We need a round lifting electromagnet that goes on the end of a robot arm as its gripper. Our customers load and sort flat steel blanks, often oily, and suction cups keep slipping on them. Current on, it holds; current off, it lets go. It should take 400 N to pull it off clean, flat steel 6 mm thick. The working load is 13 kg hanging under the face, with a safety factor of three, and that has to hold with up to 0.1 mm of paint, scale or oil in between.

It runs on the arm's 12 V DC supply and is rated 4.8 W cold. It may stay on all shift in a 40 °C hall. Coolant and dust get everywhere, so IP65. Keep it inside 55 mm diameter and 30 mm height, not counting the cable and whatever grips it, and under 350 g, because every gram comes off the arm's payload. Its back sits flat on a bracket that covers it completely, held by one M6 screw in the centre that reaches 8 to 10 mm in. Customers fit their own connectors, so leave them at least 250 mm of cable.

We expect to sell 10,000 a year and I'd like it to cost us no more than about 10 dollars to make. We have sheet metal and presses, moulding, coil winding, lathes and mills, printing, and an assembly cell with small robot arms. Plating, castings, forgings, sintered parts and rubber come from regular suppliers.

## Design

**What the pull asks of the steel**

There are two load cases. One is 400 N on clean plate. The other is 13 kg with a factor of three: 13 × 9.81 × 3 = 383 N, but across a 0.1 mm gap and with a hot coil. The second is the harder one, so I size for 400 N across 0.1 mm.

A bigger magnet is the easy answer, but mass stops it. The layout below comes to 285 g at 49 × 26.5 mm. Scaled to the full 55 × 30 mm it would weigh 285 × (55/49)² × (30/26.5) = 406 g, over the 350 g limit.

For the layout I compare a horseshoe with a pot. Two coils of 27.5 mm would fit side by side in the 55 mm circle and could make the pull. But that means two windings, joints between cores and yoke, and a separate housing to reach IP65. In a pot, one coil sits in a ring groove round a centre pole, and the steel that carries the flux is also the housing. I take the pot.

I keep pole, base and rim in one piece. A separate pole would save chips, but a joint gap of only 0.05 mm at its foot would take about 40 ampere-turns at this flux.

The cup is 49 mm across, which comes out of 50 mm bar. The pole is 22 mm and the rim bore 44 mm. That gives 380 mm² of pole and 365 mm² in the 2.5 mm rim wall, so neither is much weaker than the other. Inside their chamfers the faces are 360 and 247 mm². For 400 N the flux is √(2μ₀F / (1/A₁ + 1/A₂)) = 0.38 mWb. That is 1.07 T at the pole face and 1.55 T at the rim face. The base is 4.5 mm thick, so the ring where flux turns out of the pole is π × 22 × 4.5 = 311 mm², at 1.2 T. Mild steel carries all of this. Pure iron would let go more cleanly, but it costs more, and the 10 dollar aim decides for S235.

**Ampere-turns from 12 V and 4.8 W**

At a fixed voltage the wire's section and the mean turn set the ampere-turns, and the number of turns sets the power. With 0.28 mm copper and a mean turn of 98.8 mm, 1,100 turns make 109 m and 30.4 Ω. At 12 V that is 0.39 A, 4.7 W and 434 ampere-turns. At 80 °C the resistance is 1.24 times higher and about 350 ampere-turns remain.

The 0.1 mm gap needs 0.38 mWb × 0.1 mm × (1/A₁ + 1/A₂) / μ₀ = 208 of them. About 140 are left for the steel. With 0.25 mm wire at the same mean turn, that remainder would halve. With 0.315 mm wire, 30 Ω takes some 1,370 turns, and even bare and packed square they need 136 mm² against the window's 123 mm².

The turns lie in 22 layers of 50, in a window 17.5 mm wide, from 24.4 to 38.5 mm diameter. This is why the groove is 22 mm deep. Five millimetres less would leave room for about 790 turns, and the coil would draw 6.6 W.

Heat leaves through 78 cm² of skin and the bracket. Hot, the coil makes 3.8 W; at 10 W/m²K that puts the skin about 49 K above the air. I estimate 80 °C in the coil in an ordinary room and 96 °C in a 40 °C hall. So the enamel is class B, for 130 °C, the shrink tube is rated 125 °C, and the PVC leads must be the 105 °C grade.

**Getting the leads out**

The bracket covers the back and the workpiece covers the front, so the leads leave through the rim. The usual way is to solder them to the coil first and pull their full length out through the hole as the coil goes in. That is awkward for robot arms. I put the leads in first: their short inner ends go in from outside, slanting 45° upward into the empty cup, and stand at the rim. The coil then drops past them.

This sets several sizes. Between the taped coil and the bore there is a gap of 2.6 mm, and the sleeved pair is 1.8 mm thick. The lead hole is 5 mm for a sleeve of 3.2 × 1.8 mm, with a countersink on the outside where the leads enter. The lower bobbin flange is cut back to 39 mm diameter for 8° to each side of the leads, and the sleeve clocks the coil as it passes. The upper flange is cut back for 60° to each side, so that the soldered joints can fold down beside the coil.

**How each piece is made**

The cup is turned, tapped and parted off from bar, and cross-drilled while still solid. The groove is milled in the set-up that faces pole and rim, so the two faces come out level. Then it is tumbled and nickel-plated against coolant. I consider two other routes. A cold-forged cup wastes less steel, but needs a large press, a slender ring punch and anneals. A sintered cup is porous under its plating and carries less flux. The M6 is tapped 12 mm deep, past the screw's 10 mm, and runs up into the pole. It leaves 352 mm² of pole section, still more than the base ring.

The bobbin is injection-moulded in PBT-GF30; 10,000 a year carries a mould. Cavity and core form the flanges' outer faces with every slot and notch, and two plain slides form the window. The bore therefore has 1° of draft from each end, and the flanges taper from 1 to 0.8 mm.

The rest is bought: enamelled copper wire for the coil, polyester tape, shrink tube, solder, AWG 22 leads, clear quick-setting epoxy, black potting epoxy and a label. The leads are 330 mm long with 9 mm of tinned strands and no plug.

**Keeping water out**

The potting fills the groove and forms the face between the poles. It lies 0.5 mm below them and climbs only halfway up their 0.3 mm chamfers, so it never holds the workpiece off. Clear glue closes the lead hole round the sleeve. A sleeve is also a duct, so its inner 4 mm is filled with glue round and between the leads. Beyond that the leads part, and the resin closes round each one.

**Assembly and service**

1. Wind the coil, tape it and measure its resistance.
2. Push the sleeved leads into the cup and glue the hole shut. The same glue keeps the potting from running out.
3. Drop the coil over the pole.
4. Above the rim, thread a cover on each lead, solder the wire's end to the strands, shrink the cover and fold the lead down.
5. Pour and cure the resin, wipe the poles, test, and stick on the label.

A potted unit can't be repaired; it is replaced with one screw and two wires.

**Check against the brief**

- 400 N on clean 6 mm steel: to be tested. I estimate 690 N on ground plate with the coil at 80 °C.
- 13 kg with a factor of three across 0.1 mm: to be tested. I estimate 410 N at 80 °C, a factor of 3.2. A 40 °C hall takes most of that margin.
- 12 V, 4.8 W: met, 4.7 W cold.
- All shift at 40 °C: to be tested. The estimated 96 °C is only 9 K under the leads' rating. The quick-setting glue in the lead hole and sleeve has no heat rating yet; a grade that stays firm at this temperature must be specified before release.
- IP65: to be tested.
- 55 × 30 mm: met, 49.1 mm over the label and 26.5 mm high.
- Under 350 g: met, about 285 g.
- Flat back and central M6: met, 12 mm of tapped depth.
- 250 mm of cable: met, about 300 mm outside the wall.
- Lets go when off: missed so far. S235 keeps some magnetism, and light parts may cling when the current is merely cut. The host must reverse the current briefly at release, so it needs a full bridge, dearer than a plain switch, whose flyback diode would short the pulse. How long the pulse must last has still to be found in tests with the lightest blanks.
- 10 dollars: not costed. Plain bar steel, a mould with only two slides, bare lead ends and bought tubes and resins serve it.

The weak spots are these. Pull falls fast with the gap: at 0.2 mm I estimate 210 N hot, a factor of 1.6. On 2 mm sheet it is about 250 N. With the face upright only friction holds, roughly a fifth of the load on dry steel, so 2.6 kg, and a tenth on oily steel, so 1.3 kg. In a 40 °C hall the 210 N drops to about 190 N, so for a factor of three the load table stops at 190 / (3 × 9.81) = 6 kg across 0.2 mm, 8 kg on clean 2 mm sheet and 1.3 kg upright, all to be tested. And the load falls when the current ends, so the host must keep this supply live in an emergency stop. A power cut or a torn lead drops it too, so the arm needs a fence whose gate unlocks only once the blank is down. A sheet packed with each magnet gives the load table, the fence rule and what the host's supply and bridge must do. In a 40 °C hall the bare steel passes 80 °C and burns at a touch; a cover would trap heat, so the label carries a hot-surface sign for whoever changes the magnet.

The model below still lacks the release pulse and a heat rating for the quick-setting glue, and no magnet ships until light blanks drop in the test.

design.py (build123d, millimetres) builds the pieces and their assembly, and ends with product, the parts list, where each made piece names the folder of its shop programs. Its other words: bodies: what moves as one, the first standing still; joins: how the copies of a body hold; joints: a tree, each at 0 in the pose drawn; flexible: thin and springy; cables: drawn only; order: each copy with the way it comes from, and how far; show: about six seconds of the product at work; stands: false if it is held, hung or bolted down; mounted: what a wall, door or bench holds; part_of: the larger machine; in_place: wound, tied or threaded where it sits; yearly: how many are made in a year; spec: the ratings, loads, sizes and flows of such a product; drives: what moves each axis; tools: tool points with their payload.

FILE: design.py
"""Round holding electromagnet, 49 mm, 12 V, 400 N: a potted coil in the ring groove of a steel cup."""

import math

from build123d import *


# Cup, rim and centre pole in one: z = 0 is the mounting face; in the cup's own frame the leads leave along +x.
# Rated 400 N to break away. With the coil at 80 C it pulls about 690 N on ground steel 6 thick, 410 N across a gap of 0.1,
# 210 N across 0.2, and 250 N on sheet 2 thick.
BREAKAWAY_N, SAFETY_FACTOR = 400, 3
CUP_D, CUP_H = 49, 26.5
BORE_D, POLE_D = 44, 22
EDGE_CHAMFER, LEAD_IN = 0.5, 0.3
BASE, FLOOR_R = 4.5, 0.2
THREAD_D, THREAD_PITCH, THREAD_DEPTH = 6, 1, 12  # M6 x 1 - 6H for the robot's bracket
CORE_D, CORE_DEPTH, DRILL_ANGLE = THREAD_D - THREAD_PITCH, 15, 140
CORE_POINT = CORE_D / 2 / math.tan(math.radians(DRILL_ANGLE / 2))
SINK_D = 7
# The lead hole lies under the glue, and is wide enough for the leads to be pushed in from outside, 45 degrees upward
LEAD_HOLE_D, LEAD_HOLE_Z, LEAD_HOLE_DEPTH, LEAD_SINK_D, LEAD_DRILL_ANGLE = 5, 6.5, 3, 6, 118
LEAD_HOLE_POINT = LEAD_HOLE_D / 2 / math.tan(math.radians(LEAD_DRILL_ANGLE / 2))
EXIT_ANGLE = -52

# Bobbin
BOBBIN_H, BOBBIN_BORE, BARREL_D, FLANGE_D = 19.5, 22.4, 24.4, 43.5
FLANGE_ROOT, FLANGE_RIM, ROOT_R = 1, 0.8, 0.25
BORE_DRAFT = 1
NOTCH_D, POUR_NOTCHES = 4, (90, 180, 270)
START_SLOT = 1
GATE_FLAT = 21.25  # from the axis to the flat on the flanges, opposite the leads
CUT_BACK_D, LOWER_CUT_BACK, UPPER_CUT_BACK = 39, 8, 60  # the flanges end at this diameter for so many degrees to each side of the leads

# Winding: 1,100 turns and 109 m of 0.28 copper in class B enamel, 30 ohm, so 0.4 A and 435 ampere-turns at 12 V (352 at 80 C)
COIL_AMPS = 0.4
COPPER_D, WIRE_D = 0.28, 0.3  # bare, and over the enamel (IEC 60317 grade 1, 0.312 at most)
LAYERS, LAYER_TURNS = 22, 50
LAYER_STEP = 0.32  # within a layer the turns lie at a pitch of 0.34
WINDING_D = BARREL_D + 2 * LAYERS * LAYER_STEP
WINDING_W = BOBBIN_H - 2 * FLANGE_ROOT
WINDING_Z = BASE + FLANGE_ROOT

# Leads, AWG 22 in thin green PVC for 105 C (the coil reaches 80 C in free air), 330 long, with 9 of twisted, tinned strands at the free end
LEAD_D, LEAD_PLAY, EXIT_Z = 1.3, 0.1, 5.8
LEAD_PITCH = LEAD_D + LEAD_PLAY
BARE_D, BARE_CURL_R, BARE_CURL, BARE_STRAIGHT = 1, 3, 60, 6
STRANDS, STRAND_GROOVE, STRAND_LAY = 6, 0.08, 14

# Tape, splices and the wires' ways: the leads stand midway between coil and rim, so that the coil drops past them.
# They are spliced above the mouth, then folded down into that gap, one to each side.
COIL_WRAP_W, COIL_WRAP_T = 17, 0.15
WRAPPED_R = WINDING_D / 2 + COIL_WRAP_T
STAND_X = (WRAPPED_R + BORE_D / 2) / 2
LEAD_BEND, TAIL_BEND, TAIL_Y = 4, 1, 1.1
BEND_X, BEND_Z = STAND_X + LEAD_BEND, EXIT_Z + LEAD_BEND
START_Z = BASE + BOBBIN_H - FLANGE_ROOT / 2
FINISH_Z = WINDING_Z + (COIL_WRAP_W + WINDING_W) / 2
SPLICE_D, SPLICE_L = 1, 4
SPLICE_R, SPLICE_ANGLE, SPLICE_Z = 20.4, 42, FINISH_Z - 2 * TAIL_BEND
COVER_WALL, COVER_LAP, COVER_TIP, COVER_SHRUNK_BORE = 0.25, 3, 1.5, 0.8
COVER_L = COVER_LAP + SPLICE_L + COVER_TIP

# Resin face: it sinks between the poles and climbs halfway up their chamfers
RESIN_SINK, MENISCUS_W = 0.5, 2.5

# Sleeve: it starts upright inside the rim and guards the leads from both edges of the hole, runs straight through the glue, then curves up into the hank and rolls on edge
SLEEVE_WALL, SLEEVE_STRAIGHT_TO = 0.2, 26
SLEEVE_GAP = LEAD_PLAY / 2 + SLEEVE_WALL
SLEEVE_ROLL, ROLL_FROM, ROLL_TO = 65, 0.35, 0.71  # degrees, between these shares of its length
PLUG_L = 4  # its upright end is filled with glue, round and between the leads
SLEEVE_TOP = BEND_Z + PLUG_L
SLEEVE_WAY = [(19.8, -23.4, 6.5), (23.5, -24.6, 8.4), (27.9, -24.4, 11.3), (32, -23.2, 14.1), (34.8, -21.6, 15)]
SLEEVE_END = (0.8, 0.6, 0.1)

# Exit seal: the blob's radius round the leads at even angles, and its rows (x, share of that radius, the rest being the collar's)
BLOB = [5.9, 4.9, 4.9, 5.7, 5.1, 4.1, 4.3, 4.8, 5, 5.2, 5.9, 6.5]
COLLAR_W, COLLAR_H = 4.2, 2.8
BLOB_ROWS = [(23.2, 1.06), (24.4, 0.98), (25.2, 0.8), (25.7, 0.5), (26, 0.2), (26.5, 0)]
GLUE_FILM, GLUED_STATIONS = 0.2, (16, 24)  # the glue runs on along the sleeve, between these of its sections

# Rating label with the hot-surface sign, on the far side
LABEL_W, LABEL_H, LABEL_T, LABEL_R = 30, 15, 0.1, 1.5

# The leads from the sleeve on, coiled as packed: four turns each, the last one tucked through the others
START_HANK = [
    (39.9, -16.9, 16), (44, -12, 12.8), (44.9, -10.6, 9.1), (44.3, -10.9, 5.3), (42.4, -12.9, 2.6), (37.6, -18.6, 1.2),
    (33.8, -24, 3.3), (32.6, -26.5, 6.5), (33.4, -27.3, 13.1), (35.7, -25, 16.5), (38.5, -20.9, 18.5), (42.1, -14.7, 17.8),
    (43, -10.6, 13.1), (41.2, -9.6, 7.8), (37.7, -11.7, 3.3), (34.8, -16, 1), (32.7, -20, 0.9), (31.2, -23.3, 2.7),
    (30.7, -27.4, 10.3), (31.5, -27.8, 14.6), (33.6, -25.9, 19.8), (35.5, -22.5, 21.6), (37.4, -14.7, 20.4), (36.5, -10.9, 17.3),
    (33.8, -8.2, 11.2), (30.3, -9.3, 6.3), (27.6, -14.5, 3.6), (25.8, -18.5, 3.9), (24.6, -23.6, 5.1), (25.1, -26.5, 6.8),
    (28.1, -30, 12.6), (33.2, -29, 18.6), (37.5, -23, 20.7), (39.9, -15.3, 18.6), (39.3, -12.1, 15.3), (37, -10.4, 12.1),
    (32.8, -11, 8.7), (28.8, -14.5, 6.5), (23.5, -19.1, 4.8), (20.3, -22.7, 3.6), (18.8, -25.2, 5), (19, -26.8, 8),
    (21.9, -26.3, 11.3), (26.7, -22.6, 12.2), (35.5, -21.3, 12.8), (38.7, -22.5, 15.4), (39.8, -24.6, 18.6), (38.8, -26.2, 20.7),
]
FINISH_HANK = [
    (41.5, -16.7, 14.7), (43.9, -13.9, 13.1), (45.3, -11.9, 6.4), (42.9, -14.5, 2.4), (40.6, -17.5, 1.5), (36.2, -24, 2.5),
    (33.8, -27.5, 5.2), (32.7, -29.5, 8.8), (33.5, -29.8, 14), (35.2, -27.5, 17.1), (40.1, -20.9, 19.1), (43.7, -14.8, 18.2),
    (45.3, -10.2, 12.5), (44.1, -9, 7.7), (41.4, -10.4, 4), (36.9, -15.4, 1.3), (35.1, -18.4, 1), (33.1, -22.2, 1.2),
    (30.8, -26.1, 2.8), (30.7, -29.7, 9.1), (33.3, -27.8, 15.5), (37, -20.5, 19.1), (38.5, -14.7, 18.4), (38.6, -12.2, 17),
    (36.1, -8.8, 11.7), (28.5, -12.6, 5.6), (26.8, -14.3, 4.8), (24.8, -17.3, 3.7), (23.6, -24.9, 4.7), (24.9, -28.2, 6.5),
    (30.2, -30.7, 13.3), (32.8, -29.3, 16.4), (34.6, -26.4, 18.7), (35.6, -20.1, 20.6), (35.9, -14.2, 20.1), (34.9, -10.6, 17.2),
    (30.9, -10, 9.9), (28.4, -12.6, 7.2), (24.4, -16.2, 5.2), (19, -21, 2.7), (17.4, -23.6, 4), (17.6, -25.5, 7.4),
    (20.7, -25.1, 10.6), (27, -22.1, 10.8), (31.2, -22, 10.9), (34.7, -22.6, 12.3), (39.1, -25.8, 16.2), (38.6, -28.3, 18.6),
]
# For each bare end, the way in which it leaves the insulation and the point that it curls toward
START_END = ((-0.5, -0.5, 0.7), (30, -25.7, 23.1))
FINISH_END = ((-0.4, -0.7, 0.7), (30.7, -28.6, 22.5))

TURNED = Rot(0, 0, EXIT_ANGLE)
STANDING = (Align.CENTER, Align.CENTER, Align.MIN)
UP, INWARD = (0, 0, 1), (-1, 0, 0)


def placed(x, y, z):
    """A point or direction of the cup's frame, in the product's."""
    return Vector(x, y, z).rotate(Axis.Z, EXIT_ANGLE)


def on_bend(angle):
    """A point on the leads' bend, which is 0 degrees in the hole and 90 where they stand upright."""
    return placed(BEND_X - LEAD_BEND * math.sin(math.radians(angle)), 0, BEND_Z - LEAD_BEND * math.cos(math.radians(angle)))


def in_gap(run, z):
    """A point midway between coil and rim, so far round from the lead hole."""
    return Vector(STAND_X, 0, z).rotate(Axis.Z, math.degrees(run / STAND_X))


def sleeve_stations(count=53):
    """Planes across the sleeve from its inner end on, with x from the finish lead to the start lead."""
    out, straight_to = placed(1, 0, 0), placed(SLEEVE_STRAIGHT_TO, 0, EXIT_Z)
    spine = Wire([
        Edge.make_line(placed(STAND_X, 0, SLEEVE_TOP), on_bend(90)),
        Edge.make_three_point_arc(on_bend(90), on_bend(45), on_bend(0)),
        Edge.make_line(on_bend(0), straight_to),
        Edge.make_spline([straight_to, *SLEEVE_WAY], tangents=[out, Vector(SLEEVE_END).normalized()], scale=False),
    ])
    stations = []
    for k in range(count):
        along = k / (count - 1)
        share = min(max((along - ROLL_FROM) / (ROLL_TO - ROLL_FROM), 0), 1)
        heading = spine % along if along * spine.length > PLUG_L else out
        level = Plane(spine @ along, x_dir=Vector(UP).cross(heading), z_dir=spine % along)
        stations.append(Plane(level * Rot(0, 0, SLEEVE_ROLL * share**2 * (3 - 2 * share))))
    return stations


def round_leads(gap, first=0, last=None):
    """The solid that encloses both leads with this gap, between two of the sleeve's stations."""
    with BuildPart() as pair:
        for station in sleeve_stations()[first:last]:
            with BuildSketch(station):
                SlotCenterToCenter(LEAD_PITCH, LEAD_D + 2 * gap)
        loft()
    return pair.part


def splice_plane(side):
    """Where a lead's insulation ends, with z along its splice; side is 1 for the start lead and -1 for the finish lead."""
    along = Vector(0, side, 0).rotate(Axis.Z, side * SPLICE_ANGLE)
    middle = Vector(SPLICE_R, 0, SPLICE_Z).rotate(Axis.Z, side * SPLICE_ANGLE)
    return Plane(middle - along * (COVER_L / 2 - COVER_LAP), x_dir=UP, z_dir=along)


def fold_path(side):
    """One lead from the sleeve's inner end up and sideways to its splice."""
    splice, radius = splice_plane(side), SPLICE_Z - SLEEVE_TOP
    turns = [math.radians(angle) for angle in (25, 50)]
    fold = [in_gap(side * (LEAD_PITCH / 2 + radius * (1 - math.cos(turn))), SLEEVE_TOP + radius * math.sin(turn)) for turn in turns]
    lap = splice.origin - splice.z_dir * COVER_LAP
    return Wire([
        Edge.make_spline([(STAND_X, side * LEAD_PITCH / 2, SLEEVE_TOP), *fold, lap], tangents=[Vector(UP), splice.z_dir], scale=False),
        Edge.make_line(lap, splice.origin),
    ])


def tail_path(side, z):
    """One end of the winding's wire: out of its splice's cover, back over it at height z, and inward to the coil."""
    splice, rise = splice_plane(side), Vector(0, 0, z - SPLICE_Z)
    tip = splice.origin + splice.z_dir * (SPLICE_L + COVER_TIP)
    corner = Vector(STAND_X, side * TAIL_Y, z)
    before, after, back = corner + Vector(0, side * TAIL_BEND, 0), corner + Vector(INWARD) * TAIL_BEND, Vector(0, -side, 0)
    return Wire([
        Edge.make_line(splice.origin + splice.z_dir * SPLICE_L, tip),
        Edge.make_tangent_arc(tip, splice.z_dir, tip + rise),
        Edge.make_spline([tip + rise, in_gap(side * STAND_X * math.radians(SPLICE_ANGLE / 2), z), before], tangents=[-splice.z_dir, back], scale=False),
        Edge.make_tangent_arc(before, back, after),
        Edge.make_line(after, (WINDING_D / 2 - WIRE_D, side * TAIL_Y, z)),
    ])


def lead_hole():
    """What drill and countersink take out of the cup's side."""
    mouth, full = CUP_D / 2, CUP_D / 2 - LEAD_HOLE_DEPTH
    with BuildPart() as hole:
        with BuildSketch(Plane.XY.offset(LEAD_HOLE_Z)):
            Polygon((mouth, 0), (mouth, LEAD_SINK_D / 2), (mouth - (LEAD_SINK_D - LEAD_HOLE_D) / 2, LEAD_HOLE_D / 2),
                    (full, LEAD_HOLE_D / 2), (full - LEAD_HOLE_POINT, 0), align=None)
        revolve(axis=Axis((0, 0, LEAD_HOLE_Z), (1, 0, 0)))
    return hole.part


def make_cup():
    hole = lead_hole()
    with BuildPart() as cup:
        Cylinder(CUP_D / 2, CUP_H, align=STANDING)
        chamfer(cup.edges().filter_by(GeomType.CIRCLE), EDGE_CHAMFER)
        # Ring groove for the coil
        with BuildSketch(Plane.XY.offset(BASE)):
            Circle(BORE_D / 2)
            Circle(POLE_D / 2, mode=Mode.SUBTRACT)
        extrude(amount=CUP_H - BASE, mode=Mode.SUBTRACT)
        chamfer(cup.edges().group_by(Axis.Z)[-1].sort_by(SortBy.RADIUS)[:2], LEAD_IN)
        fillet(cup.edges().filter_by_position(Axis.Z, BASE - FLOOR_R, BASE + FLOOR_R), FLOOR_R)
        # Blind M6 in the mounting face
        with BuildSketch(Plane.XZ):
            Polygon((0, 0), (SINK_D / 2, 0), (THREAD_D / 2, (SINK_D - THREAD_D) / 2), (THREAD_D / 2, THREAD_DEPTH),
                    (CORE_D / 2, THREAD_DEPTH), (CORE_D / 2, CORE_DEPTH), (0, CORE_DEPTH + CORE_POINT), align=None)
        revolve(axis=Axis.Z, mode=Mode.SUBTRACT)
        # Lead hole, countersunk on the side that the leads enter from
        add(hole, mode=Mode.SUBTRACT)
    return cup.part


def bobbin_bore():
    """Half the section of the bobbin's bore, from the bottom up: drafted from both ends, with a lead-in for the pole."""
    mouth = BOBBIN_BORE / 2 + (BOBBIN_H / 2 - LEAD_IN) * math.tan(math.radians(BORE_DRAFT))
    return [(mouth + LEAD_IN, 0), (mouth, LEAD_IN), (BOBBIN_BORE / 2, BOBBIN_H / 2), (mouth, BOBBIN_H - LEAD_IN), (mouth + LEAD_IN, BOBBIN_H)]


def spool():
    """The bobbin's barrel and flanges, which taper so that the mould's slides draw."""
    window = [(FLANGE_D / 2, BOBBIN_H - FLANGE_RIM), (BARREL_D / 2, BOBBIN_H - FLANGE_ROOT), (BARREL_D / 2, FLANGE_ROOT), (FLANGE_D / 2, FLANGE_RIM)]
    with BuildPart() as plain:
        with BuildSketch(Plane.XZ) as section:
            Polygon(*bobbin_bore(), (FLANGE_D / 2, BOBBIN_H), *window, (FLANGE_D / 2, 0), align=None)
            fillet(section.vertices().group_by(Axis.X)[-2], ROOT_R)
        revolve(axis=Axis.Z)
    return plain.part


def cut_back(angle):
    """What a flange lacks at the leads, to this angle on each side."""
    with BuildSketch() as sector:
        Polygon((0, 0), *[Vector(FLANGE_D, 0).rotate(Axis.Z, turn) for turn in (-angle, 0, angle)], align=None)
        Circle(CUT_BACK_D / 2, mode=Mode.SUBTRACT)
        fillet(sector.vertices().sort_by_distance((0, 0, 0))[:2], NOTCH_D / 4)
    return sector.sketch


def make_bobbin():
    plain, lower, upper = spool(), cut_back(LOWER_CUT_BACK), cut_back(UPPER_CUT_BACK)
    with BuildPart() as bobbin:
        add(plain)
        # Lower flange: cut back where it passes the standing leads, whose glued sleeve then clocks it
        extrude(lower, amount=FLANGE_ROOT, dir=UP, mode=Mode.SUBTRACT)
        # Upper flange: cut back where the splices fold down, with notches where the resin runs down and the air comes up, and the slot for the start of the wire
        with BuildSketch(Plane.XY.offset(BOBBIN_H)):
            add(upper)
            with Locations(*[Rot(0, 0, angle) * Pos(FLANGE_D / 2, 0) for angle in POUR_NOTCHES]):
                Circle(NOTCH_D / 2)
            with Locations((BARREL_D / 2, TAIL_Y)):
                SlotOverall(FLANGE_D / 2, START_SLOT, align=(Align.MIN, Align.CENTER))
        extrude(amount=-FLANGE_ROOT, mode=Mode.SUBTRACT)
        # Gate flat: a vestige up to 0.5 high stays within the flanges' circle, clear of the cup's bore
        split(bisect_by=Plane.YZ.offset(-GATE_FLAT))
    return bobbin.part


def make_winding():
    # The turns are drawn as the ring that they fill, and the wire's two ends as cables
    with BuildPart() as winding:
        with BuildSketch():
            Circle(WINDING_D / 2)
            Circle(BARREL_D / 2, mode=Mode.SUBTRACT)
        extrude(amount=WINDING_W)
        fillet(winding.edges().filter_by(GeomType.CIRCLE).group_by(SortBy.RADIUS)[0], ROOT_R)
    return winding.part


def make_coil_wrap():
    with BuildPart() as wrap:
        with BuildSketch():
            Circle(WRAPPED_R)
            Circle(WINDING_D / 2, mode=Mode.SUBTRACT)
        extrude(amount=COIL_WRAP_W)
    return wrap.part


def make_splice():
    # The lead's strands, the wire's end wound round them and their solder are one piece
    with BuildPart() as splice:
        Cylinder(SPLICE_D / 2, SPLICE_L, align=STANDING)
        fillet(splice.edges().sort_by(Axis.Z)[-1], SPLICE_D / 4)
    return splice.part


def cover_bore():
    """Half the section of a splice cover's bore, over the lead's insulation, the solder and the winding's wire; z = 0 is where the insulation ends."""
    return [(LEAD_D / 2, -COVER_LAP), (LEAD_D / 2, 0), (SPLICE_D / 2, LEAD_D - SPLICE_D), (SPLICE_D / 2, SPLICE_L), (COVER_SHRUNK_BORE / 2, SPLICE_L + COVER_TIP)]


def make_splice_cover():
    with BuildPart() as cover:
        with BuildSketch(Plane.XZ):
            Polygon(*cover_bore(), *[(r + COVER_WALL, z) for r, z in reversed(cover_bore())], align=None)
        revolve(axis=Axis.Z)
    return cover.part


def make_potting():
    # The resin that soaks in between pole and bobbin, under the tape, into the covers' tips and between the turns is left out
    creep, face_z = LEAD_IN / 2, CUP_H - RESIN_SINK
    pole_edge, rim_edge = (POLE_D / 2 - creep, CUP_H - creep), (BORE_D / 2 + creep, CUP_H - creep)
    inner_flat, outer_flat = (POLE_D / 2 + MENISCUS_W, face_z), (BORE_D / 2 - MENISCUS_W, face_z)
    bobbin, sleeve = Pos(0, 0, BASE) * make_bobbin(), TURNED.inverse() * round_leads(SLEEVE_GAP)
    with BuildPart() as potting:
        with BuildSketch(Plane.XZ) as section:
            with BuildLine():
                Polyline(pole_edge, (POLE_D / 2, CUP_H - LEAD_IN), (POLE_D / 2, BASE + BOBBIN_H), (WRAPPED_R, BASE + BOBBIN_H),
                         (WRAPPED_R, BASE), (BORE_D / 2, BASE), (BORE_D / 2, CUP_H - LEAD_IN), rim_edge)
                TangentArc(outer_flat, rim_edge, tangent=(1, 0))
                Line(outer_flat, inner_flat)
                TangentArc(inner_flat, pole_edge, tangent=(-1, 0))
            make_face()
            fillet(section.vertices().group_by(Axis.Y)[0].sort_by(Axis.X)[-1], FLOOR_R)
        revolve(axis=Axis.Z)
        add(bobbin, mode=Mode.SUBTRACT)
        add(sleeve, mode=Mode.SUBTRACT)
        # The resin closes round each lead, each cover and each end of the winding on its own, and bonds to it: no duct leads in from the sleeve
        for side, z in ((1, START_Z), (-1, FINISH_Z)):
            splice = splice_plane(side)
            for path, d in ((fold_path(side), LEAD_D), (tail_path(side, z), WIRE_D)):
                with BuildSketch(Plane(path @ 0, z_dir=path % 0)):
                    Circle(d / 2)
                sweep(path=path, mode=Mode.SUBTRACT)
            with BuildSketch(splice.location * Plane.XZ.location):
                Polygon((0, -COVER_LAP), *[(r + COVER_WALL, along) for r, along in cover_bore()], (0, SPLICE_L + COVER_TIP), align=None)
            revolve(axis=Axis(splice.origin, splice.z_dir), mode=Mode.SUBTRACT)
    return potting.part


def make_lead_sleeve():
    outside, inside = round_leads(SLEEVE_GAP), round_leads(LEAD_PLAY / 2)
    with BuildPart() as sleeve:
        add(outside)
        add(inside, mode=Mode.SUBTRACT)
    return sleeve.part


def make_sleeve_plug():
    """Glue that the sleeve is shrunk down on: it fills all that the leads leave of the bore, and keeps the potting from draining out."""
    with BuildPart() as plug:
        with BuildSketch(Plane.XY):
            SlotCenterToCenter(LEAD_PITCH, LEAD_D + LEAD_PLAY, rotation=90)
            with GridLocations(0, LEAD_PITCH, 1, 2):
                Circle(LEAD_D / 2, mode=Mode.SUBTRACT)
        extrude(amount=PLUG_L)
    return plug.part


def make_exit_seal():
    sleeve = TURNED.inverse() * round_leads(SLEEVE_GAP)
    filling = lead_hole() - Pos(0, 0, BASE) * Cylinder(BORE_D / 2, CUP_H, align=STANDING)
    film = TURNED.inverse() * round_leads(SLEEVE_GAP + GLUE_FILM, *GLUED_STATIONS)
    with BuildPart() as seal:
        # The blob on the wall, drawn out into a collar and a film on the sleeve
        for x, share in BLOB_ROWS:
            points = []
            for k, radius in enumerate(BLOB):
                cos, sin = math.cos(math.tau * k / len(BLOB)), math.sin(math.tau * k / len(BLOB))
                collar = Vector(COLLAR_W * cos, COLLAR_H * sin) / 2
                points.append(collar + (Vector(cos, sin) * radius - collar) * share + Vector(0, EXIT_Z))
            with BuildSketch(Plane.YZ.offset(x)):
                with BuildLine():
                    Spline(*points, periodic=True)
                make_face()
        loft()
        add(film)
        Cylinder(CUP_D / 2, CUP_H, align=STANDING, mode=Mode.SUBTRACT)
        # It fills the lead hole round the sleeve
        add(filling)
        add(sleeve, mode=Mode.SUBTRACT)
    return seal.part


def make_tinned_end(count=19):
    """Twisted strands, filled in by the tin, that leave the insulation along +z and curl toward +x."""
    with BuildLine(Plane.XZ) as spine:
        curl = JernArc((0, 0), (0, 1), BARE_CURL_R, -BARE_CURL)
        Line(curl @ 1, curl @ 1 + (curl % 1) * BARE_STRAIGHT)
    groove_r = BARE_D / 2 - STRAND_GROOVE
    with BuildSketch() as strands:
        with BuildLine():
            for strand in range(STRANDS):
                start, crest, stop = (Vector(1, 0).rotate(Axis.Z, 360 * (strand + step) / STRANDS) for step in (0, 0.5, 1))
                ThreePointArc(start * groove_r, crest * BARE_D / 2, stop * groove_r)
        make_face()
    path, sections = spine.wire(), []
    for k in range(count):
        along = k / (count - 1)
        across = Plane(path @ along, x_dir=(0, 1, 0), z_dir=path % along)
        sections.append(across * Rot(0, 0, 360 * along * path.length / STRAND_LAY) * strands.face())
    with BuildPart() as end:
        loft(sections)
    return end.part


def make_label():
    with BuildPart() as label:
        with BuildSketch():
            Circle(CUP_D / 2 + LABEL_T)
            Circle(CUP_D / 2, mode=Mode.SUBTRACT)
        extrude(amount=LABEL_H / 2, both=True)
        with BuildSketch(Plane.YZ):
            RectangleRounded(CUP_D * math.sin(LABEL_W / CUP_D), LABEL_H, LABEL_R)
        extrude(amount=-CUP_D, mode=Mode.INTERSECT)
    return label.part


def bare_end_place(hank, end):
    way, toward = Vector(end[0]).normalized(), Vector(end[1]) - Vector(hank[-1])
    return Plane(hank[-1], x_dir=toward - way * toward.dot(way), z_dir=way).location


def cable(d, finish, way):
    return {"d": d, "finish": finish, "through": [["magnet", [round(v, 3) for v in point], [round(v, 3) for v in toward]] for point, toward in way]}


def along_path(path, step):
    """Points and directions along a path of the cup's frame, in the product's."""
    count = round(path.length / step)
    return [(placed(*(path @ (k / count))), placed(*(path % (k / count)))) for k in range(count + 1)]


def lead(side, hank, end, step=1.5):
    """One lead from its splice down beside the coil, out through sleeve and hole, and round the hank to its bare end."""
    way = [(point, -toward) for point, toward in reversed(along_path(fold_path(side), step))]
    sleeved = Edge.make_spline([s.origin + s.x_dir * (side * LEAD_PITCH / 2) for s in sleeve_stations()])
    coiled = Edge.make_spline([sleeved @ 1, *hank], tangents=[sleeved % 1, Vector(end[0]).normalized()], scale=False)
    for edge in (sleeved, coiled):
        count = round(edge.length / step)
        way += [(edge @ (k / count), edge % (k / count)) for k in range(1, count + 1)]
    return cable(LEAD_D, "#14866f plastic", way)


def tail(side, z, last=(), step=0.8):
    """One end of the winding's wire: from its splice to the coil, and through the last (point, direction)s to its layer."""
    return cable(WIRE_D, "copper", along_path(tail_path(side, z), step) + [(placed(*point), placed(*toward)) for point, toward in last])


if __name__ == "__main__":
    splice, splice_cover, tinned_end = make_splice(), make_splice_cover(), make_tinned_end()
    splice_places = [TURNED * splice_plane(side).location for side in (1, -1)]
    assembly = Compound(children=[
        TURNED * make_cup(),  # Cup-1
        TURNED * Pos(0, 0, BASE) * make_bobbin(),  # Bobbin-1
        TURNED * Pos(0, 0, WINDING_Z) * make_winding(),  # Winding-1
        TURNED * Pos(0, 0, WINDING_Z) * make_coil_wrap(),  # Coil wrap-1
        *[place * splice for place in splice_places],  # Splice
        *[place * splice_cover for place in splice_places],  # Splice cover
        Location() * make_lead_sleeve(),  # Lead sleeve-1
        TURNED * Pos(STAND_X, 0, BEND_Z) * make_sleeve_plug(),  # Sleeve plug-1
        TURNED * make_exit_seal(),  # Exit seal-1
        TURNED * make_potting(),  # Potting-1
        bare_end_place(START_HANK, START_END) * tinned_end,  # Tinned end-1
        bare_end_place(FINISH_HANK, FINISH_END) * tinned_end,  # Tinned end-2
        TURNED * Pos(0, 0, CUP_H / 2) * make_label(),  # Label-1
    ])

product = {
    "name": "Round lifting electromagnet gripper, 49 mm, 12 V, 400 N",
    "yearly": 10000,
    "part_of": "robot arm",
    # In use it hangs from the arm by the M6 in its back
    "stands": False,
    "mounted": ["Cup-1"],
    "pieces": {
        "Cup": {"folder": "cup", "material": "mild steel S235", "finish": "nickel"},
        "Bobbin": {"folder": "bobbin", "material": "PBT-GF30", "finish": "#e6e0cf plastic"},
        "Winding": {"folder": "winding", "material": "copper winding", "finish": "copper"},
        "Coil wrap": {"bought": "polyester insulating tape 17 mm, 130 C, three layers", "material": "PET", "finish": "#e0b93a plastic"},
        "Splice": {"bought": "solder Sn99.3Cu0.7, one joint", "material": "tin", "finish": "tin", "grams": 0.02},
        "Splice cover": {"bought": "thin-wall heat-shrink tube 1.6/0.8 x 8.5, polyolefin, 125 C", "material": "polyolefin", "finish": "black plastic"},
        "Lead sleeve": {"bought": "thin-wall heat-shrink tube 3/1.5 x 35, polyolefin, 125 C", "material": "polyolefin", "finish": "#38343f plastic", "flexible": True},
        "Sleeve plug": {"bought": "quick-setting epoxy resin, clear amber, one drop", "material": "resin", "finish": "#e0bba6 plastic"},
        "Exit seal": {"bought": "quick-setting epoxy resin, clear amber", "material": "resin", "finish": "#e0bba6 plastic"},
        "Potting": {"bought": "two-part epoxy potting resin, black, 130 C", "material": "resin", "finish": "#1f2735 plastic"},
        # The bare end is the lead's own conductor, not a piece that is bought apart
        "Tinned end": {"bought": "stripped and tinned end of hook-up wire AWG 22, PVC 105 C", "material": "copper", "finish": "tin"},
        "Label": {"bought": "self-adhesive polyester label 30 x 15, printed with rating and hot-surface sign", "material": "PET", "finish": "white plastic"},
    },
    "bodies": {"magnet": ["Cup-1"]},
    # The splices are soldered to lead and wire, and covers and sleeve are shrunk on; these are joins to cables and aren't listed
    "joins": [
        ["Winding-1", "Bobbin-1", "linked"],
        # Tape and label hold by their own adhesive
        ["Coil wrap-1", "Winding-1", "glue"],
        ["Label-1", "Cup-1", "glue"],
        # The resins bond as they cure, and lock the sleeve by its bend
        ["Potting-1", "Cup-1", "glue"],
        ["Potting-1", "Bobbin-1", "glue"],
        ["Potting-1", "Splice cover-1", "glue"],
        ["Potting-1", "Splice cover-2", "glue"],
        ["Sleeve plug-1", "Lead sleeve-1", "glue"],
        ["Exit seal-1", "Cup-1", "glue"],
        ["Exit seal-1", "Lead sleeve-1", "glue"],
    ],
    # No piece moves
    "joints": [],
    "drives": [],
    "show": [{"light": True, "seconds": 4}, {"light": False, "seconds": 2}],
    # The working load, 13 kg, is a third of the breakaway rating. It hangs under the face, on flat steel 6 thick with a gap of 0.1 at most;
    # the sheet in the box limits it to 6 kg across 0.2, 8 kg on clean sheet 2 thick, and 1.3 kg with the face upright, where only friction holds.
    "tools": [{"on": "Cup-1", "at": [0, 0, CUP_H], "payload_kg": math.floor(BREAKAWAY_N / SAFETY_FACTOR / 9.81)}],
    # One rail: 12 V DC, 0.4 A, from the host's supply through its full bridge (0.8 A or more), in either polarity; the bridge reverses it briefly at release.
    # Loop: Tinned end-1, start lead, Splice-1, start of the wire, Winding-1 (30 ohm), its finish, Splice-2, finish lead, Tinned end-2.
    # The leads bear 5 A, and the host fuses them at 1 A. There is no board, sensor or stop button; the load falls when the current ends, so the host keeps this rail live in a stop.
    "cables": [
        lead(1, START_HANK, START_END),
        lead(-1, FINISH_HANK, FINISH_END),
        tail(1, START_Z, [((BARREL_D / 2 + 2 * TAIL_BEND, TAIL_Y, START_Z), INWARD), ((BARREL_D / 2 + WIRE_D, TAIL_Y, WINDING_Z + WINDING_W), (-0.8, 0, -0.6))]),
        tail(-1, FINISH_Z),
    ],
    "order": [
        # The coil is wound, taped and measured without leads
        {"group": "coil", "steps": [
            {"put": ["Bobbin-1"]},
            {"put": ["Winding-1"], "in_place": "wound"},
            {"put": ["Coil wrap-1"], "in_place": "wound"},
        ]},
        {"put": ["Cup-1"]},
        # The leads come with sleeve and plug on them. One arm pushes their short inner ends from outside, slanting up, into the empty cup;
        # the other takes them at the mouth and stands them at the rim. The long ends never pass the hole.
        {"put": ["Lead sleeve-1"], "in_place": "threaded"},
        {"put": ["Sleeve plug-1"], "in_place": "poured"},
        {"put": ["Tinned end-1", "Tinned end-2"], "in_place": "threaded"},
        {"put": ["Exit seal-1"], "in_place": "poured"},
        # The coil drops straight in, its cut-back flanges passing the leads
        {"put": ["@coil"], "from": [0, 0, 1], "travel": CUP_H},
        # Each lead's strands stand clear above the rim: a cover goes on, the wire's end is soldered to them, the cover is slid over and shrunk, and all is folded down
        {"put": ["Splice-1", "Splice-2"], "from": [0, 0, 1], "travel": 10},
        {"put": ["Splice cover-1", "Splice cover-2"], "in_place": "threaded"},
        {"put": ["Potting-1"], "in_place": "poured"},
        {"put": ["Label-1"], "from": list(placed(-1, 0, 0)), "travel": 10},
    ],
    "spec": {
        "grams": 285,
        "size": [None, None, CUP_H],
        "volts": 12, "watts": 4.8,
        "ip": 65,
        "mates": [["Cup-1", "M6"]],
        # The pull runs from the pole faces to the thread within the cup
        "loads": [{"on": "Cup-1", "newtons": BREAKAWAY_N, "way": [0, 0, 1], "at": [0, 0, CUP_H]}],
    },
}
